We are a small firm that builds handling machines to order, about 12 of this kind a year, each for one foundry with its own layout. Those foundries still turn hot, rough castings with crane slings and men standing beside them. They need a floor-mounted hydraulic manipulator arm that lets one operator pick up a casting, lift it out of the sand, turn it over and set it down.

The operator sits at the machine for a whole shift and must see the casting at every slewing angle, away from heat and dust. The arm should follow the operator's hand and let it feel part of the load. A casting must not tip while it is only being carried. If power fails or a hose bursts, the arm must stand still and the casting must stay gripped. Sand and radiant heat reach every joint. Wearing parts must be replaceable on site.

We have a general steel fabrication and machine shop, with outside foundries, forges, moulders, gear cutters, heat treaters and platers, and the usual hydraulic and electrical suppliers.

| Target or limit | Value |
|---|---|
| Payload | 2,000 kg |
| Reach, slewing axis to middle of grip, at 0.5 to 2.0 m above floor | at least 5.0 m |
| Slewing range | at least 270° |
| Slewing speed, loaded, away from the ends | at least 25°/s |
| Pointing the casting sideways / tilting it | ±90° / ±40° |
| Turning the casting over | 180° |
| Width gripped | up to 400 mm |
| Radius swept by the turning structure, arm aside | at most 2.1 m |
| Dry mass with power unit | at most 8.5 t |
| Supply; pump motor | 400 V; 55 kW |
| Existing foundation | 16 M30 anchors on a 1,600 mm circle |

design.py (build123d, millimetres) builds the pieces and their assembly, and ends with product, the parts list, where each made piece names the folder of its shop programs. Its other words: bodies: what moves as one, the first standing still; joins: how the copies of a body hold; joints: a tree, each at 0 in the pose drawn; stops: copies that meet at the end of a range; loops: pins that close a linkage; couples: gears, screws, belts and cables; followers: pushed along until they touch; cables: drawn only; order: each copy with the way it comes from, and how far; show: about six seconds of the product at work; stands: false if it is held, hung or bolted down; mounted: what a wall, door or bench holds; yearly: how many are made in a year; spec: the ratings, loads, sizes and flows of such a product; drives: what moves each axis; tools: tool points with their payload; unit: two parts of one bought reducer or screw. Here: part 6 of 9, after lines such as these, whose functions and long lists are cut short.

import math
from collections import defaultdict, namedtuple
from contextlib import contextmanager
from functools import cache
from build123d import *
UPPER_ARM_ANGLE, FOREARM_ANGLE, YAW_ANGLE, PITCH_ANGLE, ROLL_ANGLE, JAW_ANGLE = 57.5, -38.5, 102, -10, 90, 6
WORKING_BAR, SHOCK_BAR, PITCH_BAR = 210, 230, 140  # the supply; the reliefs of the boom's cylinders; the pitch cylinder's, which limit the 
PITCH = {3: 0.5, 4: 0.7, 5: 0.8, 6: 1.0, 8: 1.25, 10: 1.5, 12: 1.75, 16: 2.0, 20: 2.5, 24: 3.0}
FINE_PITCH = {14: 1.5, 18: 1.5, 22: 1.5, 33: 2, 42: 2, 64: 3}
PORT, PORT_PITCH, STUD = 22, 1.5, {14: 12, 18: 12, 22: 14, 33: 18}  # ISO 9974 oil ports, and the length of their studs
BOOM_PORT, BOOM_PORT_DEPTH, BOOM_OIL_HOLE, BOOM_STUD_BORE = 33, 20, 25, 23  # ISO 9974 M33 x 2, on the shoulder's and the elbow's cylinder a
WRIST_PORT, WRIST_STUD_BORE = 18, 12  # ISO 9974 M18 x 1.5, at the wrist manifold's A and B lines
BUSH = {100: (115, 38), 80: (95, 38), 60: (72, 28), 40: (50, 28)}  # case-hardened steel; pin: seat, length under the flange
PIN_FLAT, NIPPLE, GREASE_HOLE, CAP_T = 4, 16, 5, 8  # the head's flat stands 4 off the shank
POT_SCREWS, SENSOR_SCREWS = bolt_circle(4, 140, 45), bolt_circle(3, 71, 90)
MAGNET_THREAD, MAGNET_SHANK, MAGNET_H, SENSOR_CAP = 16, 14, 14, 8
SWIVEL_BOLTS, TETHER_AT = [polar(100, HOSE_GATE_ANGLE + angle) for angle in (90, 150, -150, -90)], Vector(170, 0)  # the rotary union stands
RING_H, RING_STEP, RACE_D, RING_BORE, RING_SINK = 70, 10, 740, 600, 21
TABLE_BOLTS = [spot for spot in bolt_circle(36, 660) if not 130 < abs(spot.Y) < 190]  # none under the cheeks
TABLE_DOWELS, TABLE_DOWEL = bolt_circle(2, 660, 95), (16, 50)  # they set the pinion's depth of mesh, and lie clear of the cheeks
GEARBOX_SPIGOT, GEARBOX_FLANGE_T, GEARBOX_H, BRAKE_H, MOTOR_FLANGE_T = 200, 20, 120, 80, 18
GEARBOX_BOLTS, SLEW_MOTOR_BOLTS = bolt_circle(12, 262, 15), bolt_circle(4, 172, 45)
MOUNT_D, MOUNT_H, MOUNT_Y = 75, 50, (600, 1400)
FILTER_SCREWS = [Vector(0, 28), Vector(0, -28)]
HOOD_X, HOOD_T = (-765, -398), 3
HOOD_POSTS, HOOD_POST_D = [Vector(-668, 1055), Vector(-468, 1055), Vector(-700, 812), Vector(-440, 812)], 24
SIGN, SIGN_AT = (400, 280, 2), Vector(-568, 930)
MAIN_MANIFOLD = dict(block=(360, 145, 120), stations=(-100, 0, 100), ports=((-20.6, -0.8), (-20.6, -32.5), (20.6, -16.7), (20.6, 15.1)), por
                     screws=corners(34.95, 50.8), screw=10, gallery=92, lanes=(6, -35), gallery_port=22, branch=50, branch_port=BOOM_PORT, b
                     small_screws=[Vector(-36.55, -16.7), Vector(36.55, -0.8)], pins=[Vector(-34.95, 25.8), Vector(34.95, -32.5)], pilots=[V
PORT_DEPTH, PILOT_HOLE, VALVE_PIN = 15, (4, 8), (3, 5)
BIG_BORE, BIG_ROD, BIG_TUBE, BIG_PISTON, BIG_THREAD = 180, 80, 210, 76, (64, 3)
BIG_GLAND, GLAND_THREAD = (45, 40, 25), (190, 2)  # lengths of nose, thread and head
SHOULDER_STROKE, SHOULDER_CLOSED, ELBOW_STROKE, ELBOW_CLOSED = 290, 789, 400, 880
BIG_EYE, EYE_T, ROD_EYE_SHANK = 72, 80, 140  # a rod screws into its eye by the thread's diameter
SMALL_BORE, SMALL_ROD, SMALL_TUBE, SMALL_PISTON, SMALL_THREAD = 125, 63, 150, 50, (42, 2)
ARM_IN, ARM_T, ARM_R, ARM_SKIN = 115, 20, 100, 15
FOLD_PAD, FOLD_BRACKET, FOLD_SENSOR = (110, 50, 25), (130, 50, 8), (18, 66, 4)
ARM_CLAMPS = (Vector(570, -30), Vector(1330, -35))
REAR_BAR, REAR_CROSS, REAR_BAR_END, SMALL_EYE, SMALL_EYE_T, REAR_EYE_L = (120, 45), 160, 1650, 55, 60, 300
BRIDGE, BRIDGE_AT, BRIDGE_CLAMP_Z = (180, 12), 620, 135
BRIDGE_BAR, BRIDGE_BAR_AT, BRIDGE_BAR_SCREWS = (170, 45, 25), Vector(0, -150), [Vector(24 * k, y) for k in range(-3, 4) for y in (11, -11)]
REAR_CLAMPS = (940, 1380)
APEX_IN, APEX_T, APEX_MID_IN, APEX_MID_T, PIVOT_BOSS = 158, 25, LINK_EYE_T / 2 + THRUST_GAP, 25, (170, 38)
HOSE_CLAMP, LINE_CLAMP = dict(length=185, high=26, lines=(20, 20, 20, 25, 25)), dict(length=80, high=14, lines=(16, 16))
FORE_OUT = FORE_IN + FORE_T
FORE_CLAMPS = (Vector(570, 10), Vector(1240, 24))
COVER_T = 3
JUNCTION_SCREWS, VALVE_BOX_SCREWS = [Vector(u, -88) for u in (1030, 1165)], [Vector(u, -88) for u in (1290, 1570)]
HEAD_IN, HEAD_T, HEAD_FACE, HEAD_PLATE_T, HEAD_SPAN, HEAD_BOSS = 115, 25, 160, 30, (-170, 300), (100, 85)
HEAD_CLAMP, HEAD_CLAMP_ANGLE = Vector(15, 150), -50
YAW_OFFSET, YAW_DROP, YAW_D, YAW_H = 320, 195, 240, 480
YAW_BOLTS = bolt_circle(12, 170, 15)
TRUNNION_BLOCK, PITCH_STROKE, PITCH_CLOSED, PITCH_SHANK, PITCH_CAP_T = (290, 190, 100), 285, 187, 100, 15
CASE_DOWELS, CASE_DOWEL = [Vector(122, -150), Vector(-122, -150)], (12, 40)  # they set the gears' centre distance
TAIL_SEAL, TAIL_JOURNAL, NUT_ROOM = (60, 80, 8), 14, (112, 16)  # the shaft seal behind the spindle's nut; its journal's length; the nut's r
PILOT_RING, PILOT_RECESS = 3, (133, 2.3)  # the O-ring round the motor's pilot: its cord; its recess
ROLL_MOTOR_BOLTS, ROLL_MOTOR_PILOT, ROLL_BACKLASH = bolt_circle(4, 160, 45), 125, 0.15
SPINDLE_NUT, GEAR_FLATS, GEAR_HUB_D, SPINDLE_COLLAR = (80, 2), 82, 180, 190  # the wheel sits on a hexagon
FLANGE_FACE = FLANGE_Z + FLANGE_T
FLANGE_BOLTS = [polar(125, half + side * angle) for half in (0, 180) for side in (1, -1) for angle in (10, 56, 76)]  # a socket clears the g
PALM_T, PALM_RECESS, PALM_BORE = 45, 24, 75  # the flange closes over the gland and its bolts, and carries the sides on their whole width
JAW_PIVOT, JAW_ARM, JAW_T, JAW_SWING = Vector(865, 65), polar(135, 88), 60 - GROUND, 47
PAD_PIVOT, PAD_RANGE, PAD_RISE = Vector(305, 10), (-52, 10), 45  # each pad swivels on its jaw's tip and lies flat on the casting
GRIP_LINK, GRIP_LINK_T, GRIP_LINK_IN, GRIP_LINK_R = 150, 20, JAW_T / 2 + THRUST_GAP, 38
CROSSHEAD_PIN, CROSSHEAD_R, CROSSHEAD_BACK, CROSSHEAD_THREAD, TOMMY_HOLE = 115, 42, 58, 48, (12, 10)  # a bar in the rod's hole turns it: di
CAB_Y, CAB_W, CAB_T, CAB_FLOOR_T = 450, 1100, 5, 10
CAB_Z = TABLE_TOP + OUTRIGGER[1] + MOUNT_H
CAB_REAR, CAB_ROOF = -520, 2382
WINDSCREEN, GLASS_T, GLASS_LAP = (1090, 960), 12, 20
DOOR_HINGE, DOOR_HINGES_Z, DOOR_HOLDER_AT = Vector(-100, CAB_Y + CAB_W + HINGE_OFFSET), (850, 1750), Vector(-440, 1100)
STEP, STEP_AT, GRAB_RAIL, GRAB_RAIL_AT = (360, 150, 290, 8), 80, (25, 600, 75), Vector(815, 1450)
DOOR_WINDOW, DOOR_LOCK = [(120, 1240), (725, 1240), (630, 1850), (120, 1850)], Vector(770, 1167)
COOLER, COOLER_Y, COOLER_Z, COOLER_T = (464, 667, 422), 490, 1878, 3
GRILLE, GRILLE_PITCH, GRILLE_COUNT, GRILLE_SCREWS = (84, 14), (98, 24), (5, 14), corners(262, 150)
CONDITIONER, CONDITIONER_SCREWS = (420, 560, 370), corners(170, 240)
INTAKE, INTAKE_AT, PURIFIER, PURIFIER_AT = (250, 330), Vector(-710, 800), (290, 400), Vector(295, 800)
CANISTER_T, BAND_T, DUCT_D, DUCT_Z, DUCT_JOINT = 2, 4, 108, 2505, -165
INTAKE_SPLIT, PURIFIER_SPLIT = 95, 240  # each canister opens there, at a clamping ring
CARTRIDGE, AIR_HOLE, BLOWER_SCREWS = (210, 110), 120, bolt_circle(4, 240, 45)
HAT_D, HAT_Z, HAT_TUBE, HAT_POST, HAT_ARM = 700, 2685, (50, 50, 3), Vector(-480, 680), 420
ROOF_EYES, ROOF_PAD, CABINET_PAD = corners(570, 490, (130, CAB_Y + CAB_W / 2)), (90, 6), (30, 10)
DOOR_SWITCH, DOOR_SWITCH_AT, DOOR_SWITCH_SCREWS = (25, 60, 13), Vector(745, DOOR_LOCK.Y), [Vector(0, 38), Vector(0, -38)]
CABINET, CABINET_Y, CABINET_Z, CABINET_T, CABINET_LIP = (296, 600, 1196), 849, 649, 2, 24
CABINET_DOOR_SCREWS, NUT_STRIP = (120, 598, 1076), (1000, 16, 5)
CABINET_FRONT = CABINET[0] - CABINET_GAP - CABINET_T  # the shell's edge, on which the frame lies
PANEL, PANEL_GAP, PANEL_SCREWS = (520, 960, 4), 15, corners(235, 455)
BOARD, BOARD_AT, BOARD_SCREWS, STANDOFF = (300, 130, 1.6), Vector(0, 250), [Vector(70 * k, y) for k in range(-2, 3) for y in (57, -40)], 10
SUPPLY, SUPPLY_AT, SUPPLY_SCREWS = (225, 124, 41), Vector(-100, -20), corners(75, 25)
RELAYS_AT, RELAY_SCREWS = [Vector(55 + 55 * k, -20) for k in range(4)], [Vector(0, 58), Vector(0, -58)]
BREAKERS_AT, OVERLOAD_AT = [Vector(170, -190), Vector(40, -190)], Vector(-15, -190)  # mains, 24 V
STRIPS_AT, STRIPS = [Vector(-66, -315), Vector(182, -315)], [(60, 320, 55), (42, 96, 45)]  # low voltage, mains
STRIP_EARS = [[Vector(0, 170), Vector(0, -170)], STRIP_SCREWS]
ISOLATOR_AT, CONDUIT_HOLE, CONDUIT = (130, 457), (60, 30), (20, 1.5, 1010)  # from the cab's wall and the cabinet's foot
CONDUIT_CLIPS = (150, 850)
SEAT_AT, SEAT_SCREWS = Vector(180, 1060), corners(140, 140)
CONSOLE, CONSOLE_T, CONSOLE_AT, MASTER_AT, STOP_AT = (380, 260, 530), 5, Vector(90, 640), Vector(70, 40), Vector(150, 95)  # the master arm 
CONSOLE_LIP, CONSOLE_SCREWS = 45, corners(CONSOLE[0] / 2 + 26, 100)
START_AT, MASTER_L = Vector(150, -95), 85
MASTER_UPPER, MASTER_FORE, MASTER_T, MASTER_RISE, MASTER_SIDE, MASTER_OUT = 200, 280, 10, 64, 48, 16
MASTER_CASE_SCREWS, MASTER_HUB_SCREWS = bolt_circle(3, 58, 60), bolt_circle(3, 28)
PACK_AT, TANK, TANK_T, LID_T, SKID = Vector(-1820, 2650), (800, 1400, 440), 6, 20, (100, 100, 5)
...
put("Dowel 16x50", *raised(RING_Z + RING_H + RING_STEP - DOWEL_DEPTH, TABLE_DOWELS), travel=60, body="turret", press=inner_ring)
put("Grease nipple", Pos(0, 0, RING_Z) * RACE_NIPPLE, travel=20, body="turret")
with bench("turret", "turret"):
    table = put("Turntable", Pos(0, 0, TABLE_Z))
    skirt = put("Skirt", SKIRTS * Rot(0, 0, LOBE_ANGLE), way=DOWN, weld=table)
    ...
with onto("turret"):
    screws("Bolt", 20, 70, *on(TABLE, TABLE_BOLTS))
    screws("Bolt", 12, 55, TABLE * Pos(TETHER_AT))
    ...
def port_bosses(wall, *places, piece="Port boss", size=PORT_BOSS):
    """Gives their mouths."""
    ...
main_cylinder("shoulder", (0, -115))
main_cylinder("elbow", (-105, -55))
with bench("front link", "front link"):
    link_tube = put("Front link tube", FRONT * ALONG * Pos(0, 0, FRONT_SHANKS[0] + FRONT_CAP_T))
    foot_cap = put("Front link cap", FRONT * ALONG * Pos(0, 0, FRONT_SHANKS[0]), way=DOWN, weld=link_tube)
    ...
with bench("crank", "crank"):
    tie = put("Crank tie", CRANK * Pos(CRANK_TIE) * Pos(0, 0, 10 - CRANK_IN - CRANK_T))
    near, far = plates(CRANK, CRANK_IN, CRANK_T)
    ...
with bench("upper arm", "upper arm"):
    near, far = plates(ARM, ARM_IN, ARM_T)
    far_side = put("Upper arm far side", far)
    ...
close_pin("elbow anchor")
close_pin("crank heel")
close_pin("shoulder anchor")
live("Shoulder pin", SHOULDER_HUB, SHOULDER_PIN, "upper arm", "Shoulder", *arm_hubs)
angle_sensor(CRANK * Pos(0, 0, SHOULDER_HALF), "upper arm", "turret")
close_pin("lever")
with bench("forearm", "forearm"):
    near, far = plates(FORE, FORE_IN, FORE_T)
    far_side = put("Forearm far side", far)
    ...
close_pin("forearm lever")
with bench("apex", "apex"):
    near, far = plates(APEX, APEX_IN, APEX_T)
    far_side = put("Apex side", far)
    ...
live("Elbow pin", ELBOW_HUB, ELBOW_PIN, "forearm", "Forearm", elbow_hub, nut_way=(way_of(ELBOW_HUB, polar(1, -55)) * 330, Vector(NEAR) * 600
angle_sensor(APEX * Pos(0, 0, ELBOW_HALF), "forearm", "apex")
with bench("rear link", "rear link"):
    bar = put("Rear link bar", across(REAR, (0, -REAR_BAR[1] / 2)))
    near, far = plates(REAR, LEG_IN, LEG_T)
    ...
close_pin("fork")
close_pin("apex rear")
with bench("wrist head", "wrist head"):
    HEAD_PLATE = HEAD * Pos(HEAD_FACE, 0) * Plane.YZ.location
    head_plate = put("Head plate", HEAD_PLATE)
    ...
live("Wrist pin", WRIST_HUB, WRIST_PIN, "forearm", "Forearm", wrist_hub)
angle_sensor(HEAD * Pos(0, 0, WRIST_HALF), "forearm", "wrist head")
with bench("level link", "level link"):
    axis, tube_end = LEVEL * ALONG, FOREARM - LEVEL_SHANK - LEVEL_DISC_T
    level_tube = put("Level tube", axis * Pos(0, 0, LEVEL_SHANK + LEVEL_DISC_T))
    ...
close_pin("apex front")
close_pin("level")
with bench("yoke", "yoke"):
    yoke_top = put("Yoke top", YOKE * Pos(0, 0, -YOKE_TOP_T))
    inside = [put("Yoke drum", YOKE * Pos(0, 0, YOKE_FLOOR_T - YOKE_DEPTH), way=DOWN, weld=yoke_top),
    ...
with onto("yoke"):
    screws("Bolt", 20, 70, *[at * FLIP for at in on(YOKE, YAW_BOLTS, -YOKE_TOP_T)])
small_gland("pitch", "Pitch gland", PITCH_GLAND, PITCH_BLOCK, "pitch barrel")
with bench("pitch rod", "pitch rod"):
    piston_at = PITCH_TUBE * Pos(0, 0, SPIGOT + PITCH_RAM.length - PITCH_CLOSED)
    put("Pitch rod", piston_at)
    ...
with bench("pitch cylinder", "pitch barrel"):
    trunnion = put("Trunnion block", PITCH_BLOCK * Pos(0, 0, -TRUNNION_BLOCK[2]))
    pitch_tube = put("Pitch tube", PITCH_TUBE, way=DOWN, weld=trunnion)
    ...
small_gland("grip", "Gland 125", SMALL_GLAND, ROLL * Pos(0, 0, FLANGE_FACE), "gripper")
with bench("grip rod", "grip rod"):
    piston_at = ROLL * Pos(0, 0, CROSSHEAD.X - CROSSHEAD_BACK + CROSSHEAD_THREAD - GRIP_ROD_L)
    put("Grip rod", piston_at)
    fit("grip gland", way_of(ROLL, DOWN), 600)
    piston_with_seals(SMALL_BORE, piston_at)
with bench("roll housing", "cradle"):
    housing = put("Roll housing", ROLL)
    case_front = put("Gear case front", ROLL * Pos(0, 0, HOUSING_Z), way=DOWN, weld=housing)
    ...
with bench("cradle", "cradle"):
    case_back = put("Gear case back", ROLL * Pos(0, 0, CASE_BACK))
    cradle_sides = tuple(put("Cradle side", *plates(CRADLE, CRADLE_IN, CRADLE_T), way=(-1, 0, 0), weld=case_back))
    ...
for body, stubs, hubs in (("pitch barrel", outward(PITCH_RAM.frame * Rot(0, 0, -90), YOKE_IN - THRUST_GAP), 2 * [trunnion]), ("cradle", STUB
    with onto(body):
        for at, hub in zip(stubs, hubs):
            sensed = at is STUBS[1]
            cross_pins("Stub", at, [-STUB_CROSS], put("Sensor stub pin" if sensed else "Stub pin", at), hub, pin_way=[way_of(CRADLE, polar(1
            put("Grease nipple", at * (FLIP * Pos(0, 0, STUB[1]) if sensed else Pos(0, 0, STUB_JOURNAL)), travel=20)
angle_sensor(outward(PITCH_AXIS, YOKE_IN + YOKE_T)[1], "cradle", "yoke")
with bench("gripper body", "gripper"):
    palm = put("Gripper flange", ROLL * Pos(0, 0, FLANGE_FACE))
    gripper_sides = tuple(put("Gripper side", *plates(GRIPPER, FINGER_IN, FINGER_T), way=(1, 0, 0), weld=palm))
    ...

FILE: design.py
with onto("gripper"):
    screws("Bolt", 20, 70, *on(ROLL, FLANGE_BOLTS, FLANGE_FACE + PALM_T), singly=True)
with bench("crosshead", "grip rod"):
    crosshead = put("Crosshead", GRIPPER * Pos(CROSSHEAD.X, 0, -JAW_T / 2))
    for at in GRIP_LINKS:
        bushes(40, outward(at, JAW_T / 2), crosshead, sealed=False)
fit("crosshead", way_of(ROLL), 400)
for k, (jaw_at, pad_at, link_at, half) in enumerate(zip(JAWS, PADS, GRIP_LINKS, HALVES), 1):
    with bench(f"pad {k}", f"pad {k}"):
        pad = put("Jaw pad", pad_at * Pos(0, -PAD_RISE) * SIDEWAYS)
        keeper(f"pad {k}", put("Pad lug", *plates(pad_at, GRIP_LINK_IN, GRIP_LINK_T), way=(0, 1, 0), weld=pad)[0])
    with bench(f"jaw {k}", f"jaw {k}"):
        jaw = put("Jaw", jaw_at * Pos(0, 0, -JAW_T / 2))
        bushes(60, outward(jaw_at, JAW_T / 2), jaw, sealed=False)
        bushes(40, outward(jaw_at * Pos(JAW_ARM), JAW_T / 2), jaw, sealed=False)
        bushes(40, outward(pad_at, JAW_T / 2), jaw)
        fit(f"pad {k}", way_of(pad_at, (0, -1, 0)), 200)
        close_pin(f"pad {k}")
    fit(f"jaw {k}", way_of(half, (0, 1, 0)), 500)
    close_pin(f"jaw {k}")
    with bench(f"grip link {k}", f"grip link {k}"):
        link_tie = put("Grip link tie", across(link_at, (LINK_TIE_AT, GRIP_LINK_R)))
        link_plates = put("Grip link", *plates(link_at, GRIP_LINK_IN, GRIP_LINK_T), way=(0, -1, 0), weld=link_tie)
        for end in ("rear", "front"):
            keeper(f"link {k} {end}", link_plates[0])
    fit(f"grip link {k}", way_of(link_at, (0, 1, 0)), 400)
    for end in ("rear", "front"):
        close_pin(f"link {k} {end}")

# ================================================================ 7: valves, clamps and covers
HOOD = Plane((HOOD_X[1] - HOOD_T, 0, 0), x_dir=NEAR, z_dir=(-1, 0, 0)).location
with onto("turret"):
    MAIN_TEES = valve_block("Main", MAIN_MANIFOLD, MAIN_BLOCK, [0, 0], ("Hose union", "Hose union"), 140, 65)
    with bench("valve hood", "turret"):
        hood = put("Valve hood", HOOD)
        put("Hood end", HOOD * Pos(0, 0, -HOOD_T), way=DOWN, weld=hood)
        put("Hood end", HOOD * Pos(0, 0, HOOD_X[1] - HOOD_X[0] - 2 * HOOD_T), weld=hood)
    fit("valve hood", NEAR, 600)
    put("Warning sign", BOOM * Pos(0, 0, HOOD_FACE))
    screws("Button screw", 8, 16, *on(BOOM, HOOD_POSTS, HOOD_FACE + SIGN[2]))
with onto("upper arm"):
    for spot in ARM_CLAMPS:
        hose_clamp("Hose clamp half", HOSE_CLAMP, ARM * Pos(spot) * Pos(0, 0, ARM_IN + ARM_T) * Rot(0, 0, 90))
with onto("rear link"):
    hose_clamp("Line clamp half", LINE_CLAMP, BRIDGE_TOP * Pos(0, BRIDGE_CLAMP_Z))
    put("Bridge bar", BRIDGE_TOP * Pos(BRIDGE_BAR_AT), travel=40)
    screws("Socket screw", 6, 35, *on(BRIDGE_TOP * Pos(BRIDGE_BAR_AT), BRIDGE_BAR_SCREWS, BRIDGE_BAR[2]))
    for u in REAR_CLAMPS:
        hose_clamp("Line clamp half", LINE_CLAMP, across(REAR, (u, REAR_BAR[1] / 2)) * Rot(0, 0, 90))
APEX_LINES, HEAD_LINES = plates(APEX, APEX_MID_IN, APEX_MID_T)[1] * APEX_CLAMP_SEAT, HEAD * Pos(HEAD_CLAMP) * Pos(0, 0, HEAD_IN + HEAD_T) * Rot(0, 0, HEAD_CLAMP_ANGLE)
for body, at in (("apex", APEX_LINES), ("wrist head", HEAD_LINES)):
    with onto(body):
        hose_clamp("Line clamp half", LINE_CLAMP, at)
PLUG = FORE * Pos(VALVE_BOX_GATE) * Pos(0, 0, FORE_OUT + COVER_T)
with onto("forearm"):
    for spot in FORE_CLAMPS:
        hose_clamp("Hose clamp half", HOSE_CLAMP, FORE * Pos(spot) * Pos(0, 0, FORE_OUT) * Rot(0, 0, 90))
    for name, spots, sides in (("Junction box", JUNCTION_SCREWS, ("side", "side")), ("Valve box", VALVE_BOX_SCREWS, ("near side", "far side"))):
        with bench(name.lower(), "forearm"):
            wrap = put(name, FORE * Pos(0, 0, -FORE_OUT))
            for side, at, way in zip(sides, plates(FORE, FORE_OUT, COVER_T), (UP, DOWN)):
                put(f"{name} {side}", at, way=way, weld=wrap)
            if name == "Junction box":
                put_ring("Junction grommet", FORE * Pos(0, 0, -FORE_OUT) * JUNCTION_GATE)
            else:
                put("Harness plug", PLUG)
                screws("Socket screw", 5, 16, *on(PLUG, PLUG_SCREWS, 5))
                put("Nut M5", *[at * FLIP for at in on(PLUG, PLUG_SCREWS, -COVER_T)], travel=20)
        fit(name.lower(), way_of(FORE, (0, -1, 0)), 400)
        screws("Button screw", 8, 16, *[at for spot in spots for at in outward(FORE * Pos(spot), FORE_OUT + COVER_T)])


# ================================================================ 8: cab
def cab_wall(y):
    return BOOM * Pos(0, 0, -y)


def master_unit(at, case_body, output_body, output_at, plate=MASTER_T):
    put_unit(at, ("Master actuator", case_body), ("Master actuator output", output_body, output_at * Pos(0, 0, -MASTER_OUT)), way=DOWN, travel=100)
    with onto(case_body):
        screws(*(("Button screw", 5, 20) if plate == MASTER_T else ("Socket screw", 5, 16)), *on(at, MASTER_CASE_SCREWS, plate))


def master_link(piece, at, body):
    with onto(body):
        put(piece, at, travel=40)
        screws("Button screw", 5, 20, *on(at, MASTER_HUB_SCREWS, MASTER_T))


def panel_device(head, back, at, thickness):
    put(head, at, travel=40)
    put(back, at * FLIP * Pos(0, 0, thickness), travel=30)


def through_door(piece, places, travel):
    for at in places:
        moves = [xyz(way_of(at) * travel), [round(DOORWAY - at.position.X), 0, 0], [0, 1500, 0]]
        step([add_copy(piece, at)], None, None, path=[move for move in moves if any(move)])

def clamp_on(piece, at, *held):
    put_ring(piece, at)
    JOINS.extend([f"{piece}-{len(PLACES[piece])}", other, "clamp"] for other in held)


FAR_WALL, DOORWAY = CAB_Y + CAB_W, 295
DUCT = Pos(0, PURIFIER_AT.Y, DUCT_Z) * ALONG
with bench("purifier", "turret"):
    roof_at = Pos(PURIFIER_AT) * Pos(0, 0, CAB_ROOF)
    purifier, purifier_split = put("Purifier canister", roof_at), roof_at * Pos(0, 0, PURIFIER_SPLIT)
    purifier_band = put("Purifier band", purifier_split * Pos(0, 0, -BAND_T), weld=purifier)
    inlet = put("Duct spout", DUCT * Pos(0, 0, DUCT_JOINT + DUCT_L), way=DOWN, weld=purifier)
    duct_pipe = put("Duct pipe", DUCT * Pos(0, 0, DUCT_JOINT), way=DOWN)
    clamp_on("Duct coupling", DUCT * Pos(0, 0, DUCT_JOINT + DUCT_L), inlet, duct_pipe)
with bench("purifier hood", "turret"):
    purifier_hood = put("Purifier hood", purifier_split)
    hood_band = put("Purifier band", purifier_split, way=DOWN, weld=purifier_hood)
    put("Purifier lid", roof_at * Pos(0, 0, PURIFIER[1]), weld=purifier_hood)
with bench("intake", "turret"):
    intake_split = Pos(INTAKE_AT) * Pos(0, 0, COOLER_Z + COOLER[2] + INTAKE_SPLIT)
    intake = put("Intake canister", intake_split * Rot(0, 0, 180))
    intake_band = put("Intake band", intake_split, way=DOWN, weld=intake)
    spout = put("Duct spout", DUCT * Pos(0, 0, SPOUT_START), weld=intake)
with bench("cab", "turret"):
    cab_floor = put("Cab floor", Pos(0, 0, CAB_Z))
    cab_back = put("Cab back", cab_wall(FAR_WALL - CAB_T), way=(0, 1, 0), weld=cab_floor)
    put("Roof pad", *[at * FLIP for at in raised(CAB_ROOF - CAB_T, ROOF_EYES)], weld=cab_back)
    put("Cabinet pad", *[at * FLIP for at in on(BACKPLANE, PANEL_SCREWS, -PANEL_GAP - CABINET_T - CAB_T)], weld=cab_back)
    earth_stud("cab", facing((CAB_REAR + CAB_T, CABINET_MID.X + 130, 900), (1, 0, 0), DOWN), cab_back)
    put_ring("Floor grommet", Pos(CAB_GATE) * Pos(0, 0, CAB_DECK))
    cab_front = put("Cab front", cab_wall(FAR_WALL - CAB_T), way=(1, 0, 0), weld=[cab_floor, cab_back])
    near_wall = put("Cab near side", cab_wall(CAB_Y + CAB_T), weld=[cab_floor, cab_back, cab_front])
    far_wall = put("Cab far side", cab_wall(FAR_WALL), way=DOWN, weld=[cab_floor, cab_back, cab_front])
    cooler_hood = put("Cooler hood", COOLER_BOX, weld=cab_back)
    put("Cooler floor", COOLER_FLOOR, way=DOWN, weld=[cooler_hood, cab_back])
    intake_foot = put("Intake foot", intake_split * Pos(0, 0, -INTAKE_SPLIT), weld=cooler_hood)
    foot_band = put("Intake band", intake_split * Pos(0, 0, -BAND_T), weld=intake_foot)
    fit("intake", UP, 400)
    clamp_on("Intake ring", intake_split, foot_band, intake_band)
    put("Cab step", cab_wall(FAR_WALL - CAB_T) * Pos(STEP_AT, CAB_Z), way=(0, -1, 0), weld=cab_floor)
    put("Grab rail", cab_wall(FAR_WALL) * Pos(GRAB_RAIL_AT) * FLIP, weld=far_wall)
    hat_post = put("Hat post", Pos(HAT_POST) * Pos(0, 0, CAB_ROOF), weld=cab_back)
    hat_arm = put("Hat arm", Pos(HAT_POST.X + HAT_TUBE[0] / 2 - HAT_ARM, HAT_POST.Y, HAT_Z - HAT_TUBE[1] / 2) * ALONG, way=(-1, 0, 0), weld=hat_post)
    put("Hat", Pos(INTAKE_AT) * Pos(0, 0, HAT_Z), weld=hat_arm)
    CONDUIT_AT = Pos(CAB_REAR - CONDUIT[0] / 2, CABINET_Y - 30, CABINET_Z + 150)
    conduit = put("Conduit", CONDUIT_AT, way=(-1, 0, 0), weld=cab_back)
    put("Conduit clip", *[CONDUIT_AT * Pos(0, 0, z) for z in CONDUIT_CLIPS], way=(-1, 0, 0), travel=40, weld=cab_back)
    put("Hinge pin half", *[DOOR_AXIS * Pos(0, 0, z) for z in DOOR_HINGES_Z], way=(0, 1, 0), weld=far_wall)
    hose_at = DUCT * Pos(0, 0, SPOUT_START + SPOUT_L - CUFF)
    duct_hose = put("Duct hose", hose_at, travel=60)
    fit("purifier", (1, 0, 0), 100)
    JOINS.append([purifier, cab_back, "weld"])
    put_ring("Duct clip", *[hose_at * Pos(0, 0, z) for z in (9, DUCT_HOSE_L - 21)])
    JOINS.extend([duct_hose, other, how] for other, how in (("Duct clip-1", "clamp"), ("Duct clip-2", "clamp"), (spout, "press"), (duct_pipe, "press")))  # the hose is stretched over both pipes by hand
    put("Air filter", roof_at)
    fit("purifier hood", UP, 400)
    clamp_on("Purifier ring", purifier_split, purifier_band, hood_band)
    BLOWER_AT = roof_at * FLIP * Pos(0, 0, CAB_T)
    through_door("Blower", [BLOWER_AT], 900)
    through_door("Button screw M5x12", on(BLOWER_AT, BLOWER_SCREWS, BLOWER_FLANGE[1]), 900)
    holder_at = cab_wall(FAR_WALL) * Pos(DOOR_HOLDER_AT)
    door_holder = put("Door holder", holder_at * FLIP, travel=20)
    through_door("Button screw M6x12", [holder_at * Pos(0, 0, CAB_T)], 40)
    put("Eye bolt", *raised(CAB_ROOF, ROOF_EYES), travel=40)
    through_door("Nut M20", [at * FLIP for at in raised(CAB_ROOF - CAB_T - ROOF_PAD[1], ROOF_EYES)], 900)
    DOOR_SENSOR = cab_wall(FAR_WALL - CAB_T) * Pos(DOOR_SWITCH_AT)
    through_door("Door switch", [DOOR_SENSOR], 40)
    through_door("Pan screw M4x10", on(DOOR_SENSOR, DOOR_SWITCH_SCREWS, 5), 40)
    put("Side window", cab_wall(CAB_Y), glue=near_wall)
    put("Windscreen", cab_wall(FAR_WALL - CAB_T) * SCREEN_PLACE * Pos(0, 0, -GLASS_T), way=DOWN, glue=cab_front)
    COOLER_GLAND = COOLER_FLOOR * Pos(COOLER_GATE) * FLIP
    panel_device("Cable gland", "Gland nut", COOLER_GLAND, COOLER_T)
    put("Conduit bush", CONDUIT_AT * FLIP, CONDUIT_AT * Pos(0, 0, CONDUIT[2]), travel=20, press=conduit)
    put("Air collar", facing((CAB_REAR, AIR_INLET.X, AIR_INLET.Y), (-1, 0, 0)), travel=500, glue=cab_back)
    put("Air conditioner", COOLER_FLOOR * Pos(0, 0, COOLER_T), way=(-1, 0, 0), travel=500)
    screws("Bolt", 8, 16, *[at * FLIP for at in on(COOLER_FLOOR, CONDITIONER_SCREWS)])
    grille = COOLER_BOX * Pos(0, COOLER[2] / 2, COOLER[0] - COOLER_T)
    put("Cooler grille", grille)
    screws("Button screw", 6, 12, *on(grille, GRILLE_SCREWS, COOLER_T))
with onto("turret"):
    for at in raised(CAB_Z - MOUNT_H, MOUNTS):
        put_unit(at, ("Mount foot", "turret"), ("Mount rubber", "turret"), ("Mount head", "turret"), travel=60)
    fit("cab")
    through_door("Bolt M12x25", raised(CAB_DECK, MOUNTS), 200)
    with bench("console", "turret"):
        desk = DESK * Pos(0, CONSOLE[1] / 2, 0) * SIDEWAYS
        put("Console leg", desk, way=(0, -1, 0), travel=40, weld=put("Console", desk))
        master_unit(MASTER_YAW, "turret", "master turret", MASTER_FOOT, CONSOLE_T)
        master_link("Master bracket", MASTER_FOOT, "master turret")
        master_unit(MASTER_SHOULDER, "master turret", "master arm", MASTER_ARM)
        master_link("Master upper link", MASTER_ARM, "master arm")
        master_unit(MASTER_ELBOW, "master arm", "master hand", MASTER_HAND)
        master_link("Master fore link", MASTER_HAND, "master hand")
        with onto("master hand"):
            handle = MASTER_HAND * Pos(MASTER_FORE, 0) * Rot(0, 0, -FOREARM_ANGLE)
            put("Master handle", handle, way=DOWN, travel=40)
            screws("Button screw", 5, 20, *on(handle, MASTER_HUB_SCREWS, MASTER_T))
        panel_device("Stop button", "Contact block", DESK * Pos(STOP_AT), CONSOLE_T)
        panel_device("Start button", "Contact block", DESK * Pos(START_AT), CONSOLE_T)
    fit("console", path=[[0, 0, 60], [105, 0, 0], [0, 1500, 0]])
    through_door("Bolt M8x16", on(Pos(CONSOLE_AT), CONSOLE_SCREWS, CAB_DECK + CONSOLE_T), 1000)
    through_door("Seat", [Pos(SEAT_AT) * Pos(0, 0, CAB_DECK)], 60)
    screws("Bolt", 10, 20, *on(Pos(SEAT_AT), SEAT_SCREWS, CAB_DECK + 8), travel=100)
    with bench("door", "door"):
        door = put("Cab door", DOOR_FACE)
        put("Hinge cap half", *[DOOR_AXIS * Pos(0, 0, z) for z in DOOR_HINGES_Z], way=(1, 0, 0), weld=door)
        put("Door window", DOOR_FACE * Pos(0, 0, CAB_T), glue=door)
        door_seal = put("Door seal", DOOR_FACE * Pos(0, 0, CAB_T), glue=door)
        LATCH = DOOR_FACE * Pos(DOOR_LOCK)
        put_unit(LATCH * FLIP, ("Latch rose", "door"), ("Latch handle", "latch"), travel=60)
        put("Latch nut", LATCH * Pos(0, 0, CAB_T), travel=40)
        with onto("latch"):
            put("Latch tongue", LATCH * Pos(0, 0, TONGUE_AT), travel=40)
            screws("Button screw", 5, 12, LATCH * Pos(0, 0, TONGUE_AT + 25), travel=40)
    fit("door", UP, 60)

    with bench("panel", "turret"):
        FITTINGS = BACKPLANE * Pos(0, 0, PANEL[2])
        earth_stud("panel", FITTINGS * Pos(190, -410) * Rot(0, 0, 180), put("Mounting panel", BACKPLANE))
        put("Power supply", FITTINGS * Pos(SUPPLY_AT))
        screws("Pan screw", 4, 8, *[at * FLIP for at in on(BACKPLANE * Pos(SUPPLY_AT), SUPPLY_SCREWS)])
        DEVICES = on(FITTINGS, (*RELAYS_AT, *BREAKERS_AT, OVERLOAD_AT))
        for piece, at in zip(("Safety relay", "Safety relay", "Contactor", "Limit relay", "Mains breaker", "Control breaker", "Overload relay"), DEVICES):
            put(piece, at)
            screws("Pan screw", 4, 10, *on(at, RELAY_SCREWS, 5))
        for piece, at, ears in zip(("Signal strip", "Terminal block"), on(FITTINGS, STRIPS_AT), STRIP_EARS):
            put(piece, at * Rot(0, 0, 90))
            screws("Pan screw", 4, 10, *on(at * Rot(0, 0, 90), ears, 5))
        SERVO = FITTINGS * Pos(BOARD_AT) * Pos(0, 0, STANDOFF)
        put("Standoff", *on(SERVO, BOARD_SCREWS, -STANDOFF), travel=20)
        put("Servo board", SERVO)
        screws("Pan screw", 3, 6, *on(SERVO, BOARD_SCREWS, BOARD[2]))
    with bench("cabinet", "turret"):
        shell = put("Cabinet shell", SWITCHGEAR)
        cabinet_ends = [put("Cabinet end", SWITCHGEAR * Pos(0, 0, z), way=way, weld=shell) for z, way in ((-CABINET_T, DOWN), (CABINET[2], UP))]
        ISOLATOR = SWITCHGEAR * facing((ISOLATOR_AT[0], CABINET[1] / 2, ISOLATOR_AT[1]), (0, 1, 0), (1, 0, 0))
        DOOR_EDGES = [SWITCHGEAR * facing((CABINET[0] - CABINET_LIP + 9, side * CABINET[1] / 2, 0), (0, side, 0), (0, 0, 1)) for side in (1, -1)]
        put("Nut strip", *[at * FLIP * Pos(0, 0, CABINET_T) for at in DOOR_EDGES], travel=20, weld=shell)
        cabinet_mouth = SWITCHGEAR * Pos(CABINET_FRONT, 0, CABINET[2] / 2) * Plane.YZ.location
        put("Cabinet seal", cabinet_mouth * Pos(0, 0, CABINET_T), glue=put("Cabinet frame", cabinet_mouth, weld=[shell, *cabinet_ends]))
        CABINET_GLAND = SWITCHGEAR * facing((CONDUIT_HOLE[0], CABINET[1] / 2, CONDUIT_HOLE[1]), (0, 1, 0))
        panel_device("Cable gland", "Gland nut", CABINET_GLAND, CABINET_T)
        put("Panel spacer", *on(BACKPLANE, PANEL_SCREWS, -PANEL_GAP))
        fit("panel", (-1, 0, 0), 400)
        earth_stud("cabinet", SWITCHGEAR * facing((200, CABINET[1] / 2 - CABINET_T, 150), (0, -1, 0), (-1, 0, 0)), shell)
        panel_device("Isolator knob", "Contact block", ISOLATOR, CABINET_T)
    fit("cabinet", (-1, 0, 0), 600)
    screws("Bolt", 8, 40, *on(FITTINGS, PANEL_SCREWS))
    put_ring("Wall grommet", SWITCHGEAR * facing((CABINET_T, CABINET_GATE.X, CABINET[2] / 2 + CABINET_GATE.Y), (1, 0, 0)))
    with bench("cabinet door", "turret"):
        earth_stud("cabinet door", SWITCHGEAR * facing((CABINET[0], 200, 260), (-1, 0, 0), DOWN), put("Cabinet door", SWITCHGEAR))
    fit("cabinet door", (-1, 0, 0), 400)
    screws("Button screw", 5, 12, *[at * Pos(z, 0, CABINET_T) for at in DOOR_EDGES for z in CABINET_DOOR_SCREWS])

# ================================================================ 9: power pack
with bench("power pack", "base"):
    def tank_section(y):
        return PACK * Pos(0, y, SKID[1]) * SIDEWAYS

    trough = put("Tank trough", tank_section(TANK[1] - TANK_T))
    skids = put("Skid", *[PACK * Pos(-TANK[0] / 2, y, SKID[1] / 2) * ALONG for y in (SKID[0], TANK[1] - SKID[0])], way=(0, 0, 1), travel=900, weld=trough)
    tank_ends = [put("Tank front", tank_section(TANK_T), weld=trough), put("Tank back", tank_section(TANK[1]), way=DOWN, weld=trough)]
    put("Tank baffle", tank_section(BAFFLE_Y), way=(0, 1, 0), travel=500, weld=trough)
    manhole = tank_section(TANK[1]) * Pos(MANHOLE_AT) * FLIP
    put("Manhole flange", manhole, weld=tank_ends[1])
    lid = put("Tank lid", LID * Pos(0, 0, -LID_T), weld=[trough, *tank_ends])
    inset, rail_z = PACK_TUBE[0] / 2, PACK_TOP - PACK_TUBE[1] / 2
    cross_rails = []
    for y in (inset, TANK[1] - inset):
        posts = put("Pack post", *[LID * Pos(side * (TANK[0] / 2 - inset), y) for side in (1, -1)], weld=lid)
        cross_rails.append(put("Pack cross rail", PACK * Pos(-TANK[0] / 2, y, rail_z) * ALONG, way=(-1, 0, 0), weld=posts))
    side_rails = put("Pack side rail", *[PACK * Pos(side * (TANK[0] / 2 - inset), TANK[1] - 2 * inset, rail_z) * SIDEWAYS for side in (1, -1)], way=(0, 1, 0), weld=cross_rails)
    put("Pack shelf", PACK * Pos(0, 0, PACK_TOP), weld=[cross_rails[0], *side_rails])
    starter_wall = put("Starter wall", STARTER_WALL, weld=["Pack post-1", side_rails[0]])
    earth_stud("power pack", STARTER_WALL * Pos(270, -200, PACK_WALL[2]) * Rot(0, 0, -90), starter_wall)
    put("Motor rail", *[LID * Pos((front + back) / 2) for front, back in (MOTOR_FEET[:2], MOTOR_FEET[2:])], travel=100, weld=lid)
    gauge, drain = port_bosses(tank_ends[0], *on(tank_section(0), (GAUGE_AT, DRAIN_AT)))
    LEAK_OIL, LEAK_LINE = port_bosses(lid, *on(LID, (LEAK_OIL_AT, LEAK_LINE_AT)))
    put("Sight glass", gauge, travel=20)
    put("Screw plug M22", drain, *port_bosses(tank_ends[1], tank_section(TANK[1]) * Pos(SUMP_AT) * FLIP), travel=20)
    put("Manhole gasket", manhole * Pos(0, 0, MANHOLE_T[0]), travel=20)
    put("Manhole cover", manhole * Pos(0, 0, sum(MANHOLE_T[:2])), travel=20)
    screws("Bolt", 10, 25, *on(manhole, MANHOLE_BOLTS, sum(MANHOLE_T)))
    put("Hose union M22", LEAK_OIL, LEAK_LINE, travel=20)
    put_ring("Suction grommet", LID * Pos(SUCTION_AT))
    OIL_COOLER_SEAT = PACK * Pos(OIL_COOLER_AT) * Pos(0, 0, PACK_TOP)
    put("Oil cooler", OIL_COOLER_SEAT * Pos(0, 0, SHELF[2]))
    screws("Bolt", 10, 20, *[at * FLIP for at in on(OIL_COOLER_SEAT, OIL_COOLER_SCREWS)], travel=150)
    put("Starter box", STARTER_WALL * Pos(0, 0, PACK_WALL[2]))
    screws("Bolt", 10, 20, *[at * FLIP for at in on(STARTER_WALL, STARTER_SCREWS)])
    for piece, spot, way in (("Return filter", RETURN_FILTER_AT, UP), ("Accumulator", ACCUMULATOR_AT, (-1, 0, 0))):
        put(piece, LID * Pos(spot), way=way, travel=320)
        screws("Bolt", 10, 25, *on(LID * Pos(spot), TANK_TOP_SCREWS, 12), singly=True)
    SHUT_OFF = LID * Pos(SHUT_OFF_AT)
    put("Shut-off valve", SHUT_OFF, travel=200)
    screws("Bolt", 10, 25, *on(SHUT_OFF, SHUT_OFF_SCREWS, 12))
    SHAFT, PUMP = MOTOR * PUMP_AXIS, MOTOR * PUMP_AXIS * Pos(0, 0, BELL_L)
    with bench("motor and pump", "base"):
        put_unit(MOTOR, ("Pump motor", "base"), ("Pump motor shaft", "pump rotor", SHAFT))
        with onto("pump rotor"):
            put("Motor key", SHAFT * MOTOR_KEY_SEAT, travel=30)
            put("Coupling", SHAFT)
            put("Set screw", SHAFT * COUPLING_SCREW, travel=40)
        put("Bell housing", SHAFT)
        screws("Bolt", 16, 45, *[at * FLIP for at in on(SHAFT, BELL_BOLTS, -MOTOR_FLANGE[1])], travel=47, singly=True)
        put_unit(PUMP, ("Pump", "base"), ("Pump shaft", "pump rotor"))
        screws("Socket screw", 12, 40, *on(PUMP, PUMP_BOLTS, PUMP_FLANGE_T), travel=42, singly=True)
    fit("motor and pump", path=[[0, 0, 35], [0, -1500, 0]])
    screws("Bolt", 20, 50, *on(MOTOR, MOTOR_FEET, MOTOR_FOOT_T))
fit("power pack")


# ================================================================ what each piece is
YELLOW, GREY, RED, DARK, BEIGE = "#dcbc22 paint", "#b4b8bc paint", "#d2341f paint", "#3b3936 paint", "#b6b5a4 paint"
S355, S235, DC01, QT_STEEL = "structural steel S355", "mild steel S235", "steel DC01", "alloy steel 42CrMo4"
CASE_STEEL, WEAR_STEEL, IRON, ALUMINIUM = "case-hardening steel 16MnCr5", "wear steel 450 HB", "ductile iron", "aluminium 5052-H32"
MADE = [
    (S355, DARK, "Floor flange, Base core, Base drum, Base rib, Base deck, Ring seat, Post foot, Sensor post, Limit cam, Slow cam, Slew stop, Buffer block, Switch roof, Port boss, Boom port boss, Sensor pot, Hose clamp half, Line clamp half, Fork bridge, Bridge bar, "
                 "Base eye, Saddle, Cylinder base, Shoulder tube, Elbow tube, Rod eye, Trunnion block, Pitch tube, Pitch cap, Pitch eye, Cradle side, Cradle boss, Tail boss, Gear case back, "
                 "Gear case ring, Gear case front, Roll housing, Gripper flange, Gripper side, Gripper rib, Jaw boss, Jaw, Pad lug, Grip link, Grip link tie, Anchor boss, Shoulder boss, Lever boss, Forearm boss, Tail plate, Keeper"),
    (S355, YELLOW, "Turntable, Skirt, Lobe skirt, Near cheek, Far cheek, Tail apron, Fork boss, Nose web, Middle web, Outrigger, Switch arm, Filter arm, Hood post, Crank plate, Crank tie, "
                   "Head plate, Head side, Head lug, Head boss, Yoke top, Yoke drum, Yoke web, Yoke floor, Yoke cheek"),
    (S355, GREY, "Upper arm near side, Upper arm far side, Upper arm back, Upper arm front, Upper arm doubler, Upper arm web, Upper arm diaphragm, Upper arm lug, Upper arm hub, Elbow doubler, Elbow boss, Fold stop, Fold bracket, "
                 "Forearm near side, Forearm far side, Forearm top, Forearm belly, Forearm keel, Forearm doubler, Forearm web, Forearm diaphragm, Forearm hub"),
    (S355, RED, "Front link tube, Front link cap, Front link foot, Front link head, Rear link bar, Rear link eye, Fork leg, Apex side, Apex web, Apex tie, Pivot boss, "
                "Level tube, Level sleeve, Level collar, Level plug, Sleeve end, Level eye"),
    (S355, "blackened steel", "Pin cap 80, Pin cap 60, Pin cap 40, Pinion washer, Roll pinion washer, Main manifold, Wrist manifold, Piston 180, Piston 125"),
    (IRON, "blackened steel", "Gland 180, Gland 125, Pitch gland"),
    (QT_STEEL, "blackened steel", "Anchor pin, Lever pin, Crank pin, Forearm pin, Fork pin, Apex pin, Level pin, Tail pin, Jaw pin, Link pin, Shoulder pin, Elbow pin, Wrist pin, Stub pin, Sensor stub pin, Spindle, Crosshead, "
                                  "Shoulder cross pin, Forearm cross pin, Stub cross pin"),
    (QT_STEEL, "chrome", "Shoulder rod, Elbow rod, Pitch rod, Grip rod"),
    (CASE_STEEL, "steel", "Roll gear, Roll pinion, Bush 100, Bush 80, Bush 60, Long bush 60, Bush 40"),
    (WEAR_STEEL, "steel", "Jaw pad"),
    (S235, YELLOW, "Valve hood, Hood end, Cab floor, Cab back, Cab front, Cab near side, Cab far side, Cab door, Cab step, Roof pad, Cabinet pad, Cooler hood, Cooler floor, Cooler grille, Intake foot, Intake canister, Intake band, Purifier canister, "
                   "Purifier band, Duct pipe, Duct spout, Hat post, Hat arm, Skid, Tank trough, Tank front, Tank back, Tank lid, Manhole flange, Manhole cover, Motor rail, Pack post, Pack cross rail, Pack side rail, Pack shelf, Starter wall"),
    (S235, GREY, "Junction box, Junction box side, Valve box, Valve box near side, Valve box far side, Hose guard, Conduit, Mounting panel"),

    (S235, "steel", "Tank baffle"),
    (S235, DARK, "Hat, Purifier hood, Purifier lid, Console, Console leg, Master bracket"),
    (S235, BEIGE, "Nut strip"),
    (DC01, BEIGE, "Cabinet shell, Cabinet end, Cabinet frame, Cabinet door"),
    (ALUMINIUM, "#d61f26 paint", "Warning sign"),
    (ALUMINIUM, "aluminium", "Master upper link, Master fore link, Type plate"),
    ("FR4", "green", "Servo board"),
]


def thread(male, d, length, *places, pitch=None):
    """Threads that run down from each place."""
    return [{"male": male, "d": d, "pitch": pitch or PITCH.get(d, PORT_PITCH), "from": xyz(at.position), "to": xyz(point(at, 0, 0, -length))} for at in places or [Pos()]]


def from_below(spots, z=0):
    return [at * FLIP for at in raised(z, spots)]


def rod_threads(size, piston_l, length, front_l=None):
    d, pitch = size
    return thread(True, d, piston_l - 2.5 * pitch, FLIP, pitch=pitch) + thread(True, d, (front_l or d) - 2.5 * pitch, Pos(0, 0, length), pitch=pitch)


PLANNED_THREADS = {
    **{f"{name} rod": rod_threads(BIG_THREAD, BIG_PISTON, big_rod_length(closed_length)) for name, closed_length in (("Shoulder", SHOULDER_CLOSED), ("Elbow", ELBOW_CLOSED))},
    "Rod eye": thread(False, BIG_THREAD[0], BIG_THREAD[0] + 3, eye_mouth(ROD_EYE_SHANK, EYE_T), pitch=BIG_THREAD[1]),
    "Pitch eye": thread(False, SMALL_THREAD[0], SMALL_THREAD[0] + 3, eye_mouth(PITCH_SHANK, SMALL_EYE_T), pitch=SMALL_THREAD[1]),
    **{f"{name} tube": thread(False, GLAND_THREAD[0], BIG_GLAND[1] + 2, Pos(0, 0, big_tube_length(stroke)), pitch=GLAND_THREAD[1]) for name, stroke in (("Shoulder", SHOULDER_STROKE), ("Elbow", ELBOW_STROKE))},
    "Gland 180": thread(True, GLAND_THREAD[0], BIG_GLAND[1] - 5, Pos(0, 0, BIG_GLAND[0]) * FLIP, pitch=GLAND_THREAD[1]),
    "Piston 180": thread(False, BIG_THREAD[0], piston_thread(BIG_PISTON, BIG_THREAD), FLIP, pitch=BIG_THREAD[1]),
    "Piston 125": thread(False, SMALL_THREAD[0], piston_thread(SMALL_PISTON, SMALL_THREAD), FLIP, pitch=SMALL_THREAD[1]),
    "Pitch rod": rod_threads(SMALL_THREAD, SMALL_PISTON, PITCH_ROD_L),
    "Grip rod": rod_threads(SMALL_THREAD, SMALL_PISTON, GRIP_ROD_L, CROSSHEAD_THREAD),
    "Crosshead": thread(False, SMALL_THREAD[0], CROSSHEAD_THREAD + 3, CROSSHEAD_MOUTH, pitch=SMALL_THREAD[1]),
}


def unit(name, finish, grams, *threads, material="steel"):
    return {"bought": name, "finish": finish, "material": material, "grams": grams, **({"threads": sum(threads, [])} if threads else {})}


def fkm(name, grams):
    return unit(f"{name}, FKM", "black rubber", grams, material="rubber FKM")


def foam(name, grams):
    return unit(f"{name}, closed-cell foam, self-adhesive", "black rubber", grams, material="foam")


SLEWING_RING = "four-point ball slewing ring with lip seals, outer gear module 10 x 90, 400 kNm tilt"
GEARBOX = "two-stage planetary slewing gearbox 32:1, 8 kNm"
SLEW_MOTOR_NAME = "axial piston motor 80 cm3, 350 bar, with crossport relief valves set to 190 bar"
YAW_ACTUATOR = "helical hydraulic rotary actuator 220 degrees, 14 kNm at 210 bar, with bearings for 50 kNm of tilt and load-holding valve"
ROLL_MOTOR_NAME = "orbital hydraulic motor 630 cm3, 1,800 Nm at 210 bar, splined shaft, with leak oil port, holding valve, spring-applied multi-disc brake 2,000 Nm and its release valve 24 V 19 W"
TAPER_BEARING, HINGE, MOUNT = "taper roller bearing 32030, 150 x 225 x 48", "lift-off barrel hinge for welding, 140 long, 12 pin", "rubber-metal cab mount, 75 across and 50 high, M12, 300 kg"
PUMP_MOTOR_NAME, PUMP_NAME = "three-phase motor IEC 250 M, foot and flange, 400 V 55 kW, 1480 rpm", "pressure-compensated piston pump 100 cm3, 140 L/min at 210 bar, SAE C"
MASTER_UNIT = "force-feedback servo actuator 24 V 40 W, 10 Nm, with spring-applied brake 12 Nm, driver and two-track potentiometer"
LATCH_SET = "quarter-turn door latch with detents, 22 mm panel hole"
SWIVEL_NAME = "hollow rotary union, two ways of 160 L/min at 250 bar and one for leak oil, with 12-way slip ring 400 V 20 A and sprung tether"
BUFFER_NAME, LIMIT_SWITCH = "rubber-metal stop buffer, 50 across and 25 high, M10", "foot-mounted limit switch, roller plunger, 24 V 6 A"
SEAT_VALVE, BOOM_SEAT_VALVE = "banjo valve M22 x 1.5, 350 bar, coil 24 V 19 W", "banjo valve M33 x 2, pilot-operated, 160 L/min, 350 bar, coil 24 V 19 W"
HOLDING, BOOM_STUD = "shut without current, with hose-burst check, free inflow and a vented relief, set between 100 and 350 bar", thread(True, BOOM_PORT, STUD[BOOM_PORT], pitch=FINE_PITCH[BOOM_PORT])
ZINC, BLACK = "zinc steel", "black plastic"
BOUGHT = {
    "Set screw": {"bought": f"ISO4026 M12x{SET_SCREW_L}"},
    **{"Dowel {}x{}".format(*size): {"bought": "ISO2338 {}x{}".format(*size)} for size in (TABLE_DOWEL, CASE_DOWEL)},
    "Earth stud": unit("earth stud M6 on a welding disc, with nuts and ring terminal", ZINC, 22, material=S235),
    "Eye bolt": unit("eye bolt DIN 580 M20", "blackened steel", 419, thread(True, 20, 30)),
    "Grease nipple": unit("grease nipple M16 x 2, head to DIN 71412 A", ZINC, 27, thread(True, NIPPLE, 8)),
    "Spindle nut": unit("slotted nut with locking screw KMK16, M80 x 2", "steel", 450, thread(False, SPINDLE_NUT[0], 18, FLIP, pitch=SPINDLE_NUT[1])),
    **{f"{name} grommet": {**unit(f"rubber grommet for a {hole} mm hole, {hole} x {hole - 5}, {wall} mm panel", "black rubber", round(hole * (wall + 8) / 95), material="rubber CR"), "flexible": True} for name, (hole, wall) in GROMMETS.items()},
    "Cable gland": unit("brass cable gland M20 x 1.5 for cables of 7 to 13, IP68", "brass", 80, thread(True, 20, 10, pitch=1.5), material="brass"),
    "Gland nut": unit("lock nut M20 x 1.5 for a cable gland", "brass", 6, thread(False, 20, 4, FLIP, pitch=1.5), material="brass"),
    "Conduit bush": unit("end bush for 20 conduit", "black rubber", 2, material="rubber CR"),
    "Conduit clip": unit("weld-on saddle for 20 conduit", YELLOW, 14, material=S235),
    **{f"Clamp insert {d}": unit(f"slit rubber clamp insert for a {d} line", "black rubber", d // 3, material="rubber NBR") for d in (16, 20, 25)},
    "Panel spacer": unit("spacer sleeve 18 x 8.4 x 15", ZINC, 23),
    "Standoff": unit("brass board spacer M3, 10 high, with stud", "brass", 2, thread(True, 3, 6), thread(False, 3, 7, Pos(0, 0, STANDOFF)), material="brass"),
    "Motor key": unit("parallel key DIN 6885 A {} x {} x {}".format(*MOTOR_KEY), "steel", 118),
    "Slewing ring outer": unit(SLEWING_RING, "blackened steel", 100000),
    "Slewing ring inner": unit(SLEWING_RING, "blackened steel", 85000, thread(False, 20, 40, *raised(RING_H + RING_STEP, TABLE_BOLTS)), thread(False, NIPPLE, 12, RACE_NIPPLE)),
    "Swivel stator": unit(SWIVEL_NAME, "blackened steel", 28000),
    "Swivel rotor": unit(SWIVEL_NAME, "blackened steel", 21000, thread(False, 12, 22, *raised(TETHER_H, [TETHER_AT]))),
    "Buffer foot": unit(BUFFER_NAME, ZINC, 55, thread(True, 10, 15)),
    "Buffer rubber": unit(BUFFER_NAME, "black rubber", 52, material="rubber NR"),
    "Access plug": unit("rubber blanking plug for a 40 hole", "black rubber", 24, material="rubber CR"),
    "Slew gearbox": unit(GEARBOX, YELLOW, 42000, thread(False, 12, 28, *raised(GEARBOX_H, SLEW_MOTOR_BOLTS))),
    "Slew gearbox output": unit(GEARBOX, "steel", 13000, thread(False, 16, 30, *from_below([(0, 0)], OUTPUT_END))),
    "Slew pinion": unit("slewing pinion module 10 x 17, case-hardened, splined bore DIN 5480 N70 x 3", "steel", 9600),
    "Slew gearbox input": unit(GEARBOX, "steel", 2500),
    "Slew brake": unit("spring-applied, oil-released multi-disc brake 200 Nm, with shuttle and release valve 24 V 19 W, which vents it in 2 s without current", YELLOW, 19000),
    "Slew motor": unit(SLEW_MOTOR_NAME, DARK, 21000, thread(False, PORT, PORT_DEPTH, *SLEW_PORTS)),
    "Slew motor shaft": unit(SLEW_MOTOR_NAME, "steel", 6000),
    "Yaw actuator": unit(YAW_ACTUATOR, YELLOW, 125000, thread(False, 24, 34, *YAW_FOOT_HOLES), thread(False, 8, 18, *raised(YAW_H, POT_SCREWS))),
    "Yaw actuator shaft": unit(YAW_ACTUATOR, "blackened steel", 55000, thread(False, 20, 36, *from_below(YAW_BOLTS)), thread(False, MAGNET_THREAD, 18, Pos(0, 0, YAW_H))),
    "Roll motor": unit(ROLL_MOTOR_NAME, DARK, 27000),
    "Roll motor shaft": unit(ROLL_MOTOR_NAME, "steel", 7000, thread(False, 12, 22, Pos(0, 0, ROLL_SHAFT_END))),
    "Bearing cone": unit(TAPER_BEARING, "steel", 4300),
    "Bearing cup": unit(TAPER_BEARING, "steel", 2050),
    "Needle bearing": unit("drawn cup needle bearing HK5520, 55 x 63 x 20", "steel", 78),
    **{f"Dust seal {pin}": fkm(f"pin seal with axial lip for a {seat + 16} flange", seat // 9) for pin, (seat, _) in BUSH.items()},
    **{f"Piston seal {bore}": fkm(f"low-friction piston seal for a {bore} bore", bore // 3) for bore in (BIG_BORE, SMALL_BORE)},
    **{f"Gland seal {bore}": fkm(f"static seal with back-up ring for a {bore} bore", bore // 8) for bore in (BIG_BORE, SMALL_BORE)},
    **{f"Guide ring {bore}": {**unit(f"split guide ring for a {bore} bore", "brown plastic", bore // 6, material="PTFE"), "flexible": True} for bore in (BIG_BORE, SMALL_BORE)},
    **{f"Rod seal {rod}": fkm(f"rod seal for a {rod} rod", rod // 3) for rod in (BIG_ROD, SMALL_ROD)},
    **{f"Scraper {rod}": fkm(f"metal-lipped scraper for a {rod} rod", rod // 5) for rod in (BIG_ROD, SMALL_ROD)},
    **{f"O ring {bore}": fkm(f"static seal: O-ring {size} between two back-up rings", grams) for bore, size, grams in ((BIG_BORE, "56 x 3.55", 8), (SMALL_BORE, "37.5 x 2.65", 2))},
    "Union seal": fkm("rotary union seal for a 150 shaft", 24),
    "Lip seal": fkm("radial shaft seal 190 x 225 x 16, for 3 bar", 210),
    "Tail seal": fkm("radial shaft seal {} x {} x {}, for 3 bar".format(*TAIL_SEAL), 24),
    "Pilot ring": fkm(f"O-ring {ROLL_MOTOR_PILOT} x {PILOT_RING}", 5),
    "Main valve": unit("servo valve ISO 4401-07, 150 L/min, 350 bar, internally piloted, coil 15 mA", DARK, 14000),
    "Wrist valve": unit("servo valve ISO 4401-05, 100 L/min, 350 bar, coil 15 mA", DARK, 4500),
    "Main relief plate": unit(f"sandwich plate ISO 4401-07: reliefs at {SHOCK_BAR} bar and anti-cavitation checks, A and B to T", DARK, 5500),
    "Wrist relief plate": unit(f"sandwich plate ISO 4401-05: reliefs at {PITCH_BAR} bar and anti-cavitation checks, A and B to T", DARK, 2800),
    "Holding valve": unit(f"load-holding {SEAT_VALVE}: {HOLDING}", DARK, 1300, thread(True, PORT, STUD[PORT])),
    "Boom holding valve": unit(f"load-holding {BOOM_SEAT_VALVE}: {HOLDING}", DARK, 2100, BOOM_STUD),
    **{name: unit(f"leak-free check {SEAT_VALVE}: free {way}, the other way only with current", DARK, 1300, thread(True, PORT, STUD[PORT]))
       for name, way in (("Clamp check valve", "inflow"), ("Release check valve", "outflow"))},
    "Main tee": unit("swivel tee M33 x 2 with pressure sensor 400 bar, 0.5%, 0 to 10 V", ZINC, 750, BOOM_STUD),
    "Wrist tee": unit("swivel elbow M18 x 1.5 with pressure sensor 400 bar, 0.5%, 0 to 10 V", ZINC, 250, thread(True, WRIST_PORT, STUD[WRIST_PORT])),
    **{f"Hose union M{d}": unit(f"stud union M{d} x 1.5, 24 degree cone", ZINC, 4 * d, thread(True, d, STUD[d])) for d in (18, 22)},
    **{f"Screw plug M{d}": unit(f"screw plug DIN908 M{d}x1.5, steel, with sealing ring", ZINC, 2 * d, thread(True, d, STUD[d])) for d in (18, 22)},
    "Grip accumulator": unit("diaphragm accumulator 0.5 L, 250 bar, charged to 130 bar, stud M22 x 1.5", DARK, 2000, thread(True, PORT, STUD[PORT])),
    "Pressure filter": unit("pressure filter 3 micron, 160 L/min, 315 bar, element changed through the head's cap", DARK, 13000, thread(False, 10, 20, *raised(0, FILTER_SCREWS))),
    "Angle sensor": unit("absolute magnetic angle sensor 58 mm, 0.05 degrees, 24 V, 0 to 10 V, IP69", "#dcbc22 plastic", 420, material="aluminium"),
    "Sensor magnet": unit("magnet screw M16 for the angle sensor", "stainless steel", 55, thread(True, MAGNET_THREAD, MAGNET_SHANK), material="stainless steel"),
    "Limit switch": unit(LIMIT_SWITCH, "#8f9c9f paint", 320, thread(False, 6, 14, Pos(0, 14), Pos(0, -14)), material="zinc"),
    "Limit switch plunger": unit(LIMIT_SWITCH, "steel", 55),
    "Fold sensor": unit("inductive proximity switch M18 x 1, range 8 mm, 24 V, IP68", "stainless steel", 70, thread(True, FOLD_SENSOR[0], FOLD_SENSOR[1] - 12, FLIP, pitch=1), material="stainless steel"),
    "Sensor nut": unit("thin nut M18 x 1", "stainless steel", 8, thread(False, FOLD_SENSOR[0], 4, FLIP, pitch=1), material="stainless steel"),
    "Limit relay": unit("relay module 24 V, 4 changeover contacts 6 A, with terminals for the limit diodes and the slow-speed resistor", "grey plastic", 260, material="PA6"),
    "Harness plug": unit("heavy-duty connector, 40 poles, with bulkhead housing, IP65", DARK, 380, material="aluminium"),
    "Safety relay": unit("two-channel safety relay 24 V, 3 NO at once and 2 NO after 0.5 s, 6 A", "yellow plastic", 340, material="PA6"),
    "Overload relay": unit("limit-value relay 24 V for the difference of two 0 to 10 V signals, 3 changeover contacts 6 A, with terminals for the diodes", "grey plastic", 260, material="PA6"),
    "Contactor": unit("four-pole contactor 24 V coil, 25 A", "grey plastic", 480, material="PA6"),
    "Mains breaker": unit("two-pole circuit breaker with 30 mA earth-fault trip, 230 V C16", "grey plastic", 220, material="PA6"),
    "Control breaker": unit("electronic circuit breaker 24 V DC, 8 channels, each set from 2 to 10 A", "grey plastic", 420, material="PA6"),
    "Door switch": unit("coded magnetic safety switch, two channels, 24 V", "red plastic", 60, material="PA6"),
    "Terminal block": unit("terminal block, 24 poles, 2.5 mm2, 450 V, 24 A", "grey plastic", 190, material="PA6"),
    "Signal strip": unit("strip of 60 double-deck terminals, 120 poles, 2.5 mm2, 24 A, with jumpers", "grey plastic", 900, material="PA6"),
    "Power supply": unit("enclosed power supply 230 V to 24 V, 25 A, 600 W", "aluminium", 950, thread(False, 4, 5, *from_below(SUPPLY_SCREWS)), material="aluminium"),
    "Isolator knob": unit("main switch handle, 22 mm panel hole", BLACK, 110, thread(True, PORT, BARREL_L), material="PA6"),
    "Stop button": unit("emergency stop button 22 mm, 40 mm head, twist release", "red plastic", 45, thread(True, PORT, BARREL_L), material="PA6"),
    "Start button": unit("push button 22 mm, flush", "green plastic", 25, thread(True, PORT, BARREL_L), material="PA6"),
    "Contact block": unit("two-pole contact block with ring nut, 230 V 20 A", BLACK, 70, thread(False, PORT, BARREL_L, FLIP), material="PA6"),
    "Latch rose": unit(LATCH_SET, "blackened steel", 80, thread(True, PORT, CAB_T + LATCH_NUT)),
    "Latch handle": unit(LATCH_SET, "blackened steel", 330, thread(False, 5, 12, *from_below([(0, 0)], -TONGUE_AT - 20))),
    "Latch nut": unit("panel nut M22 x 1.5", ZINC, 12, thread(False, PORT, LATCH_NUT, FLIP)),
    "Latch tongue": unit("latch tongue with inner handle and coded magnet", ZINC, 380, material="zinc"),
    **{name: unit("laminated safety glass 12 mm, tinted, cut to size", "#36403b plastic", grams, material="glass") for name, grams in (("Side window", 18000), ("Windscreen", 31400), ("Door window", 11700))},
    "Hinge pin half": unit(HINGE, YELLOW, 208, material=S235),
    "Hinge cap half": unit(HINGE, YELLOW, 120, material=S235),
    "Door seal": foam("door seal 12 x 9, cut to length", 75),
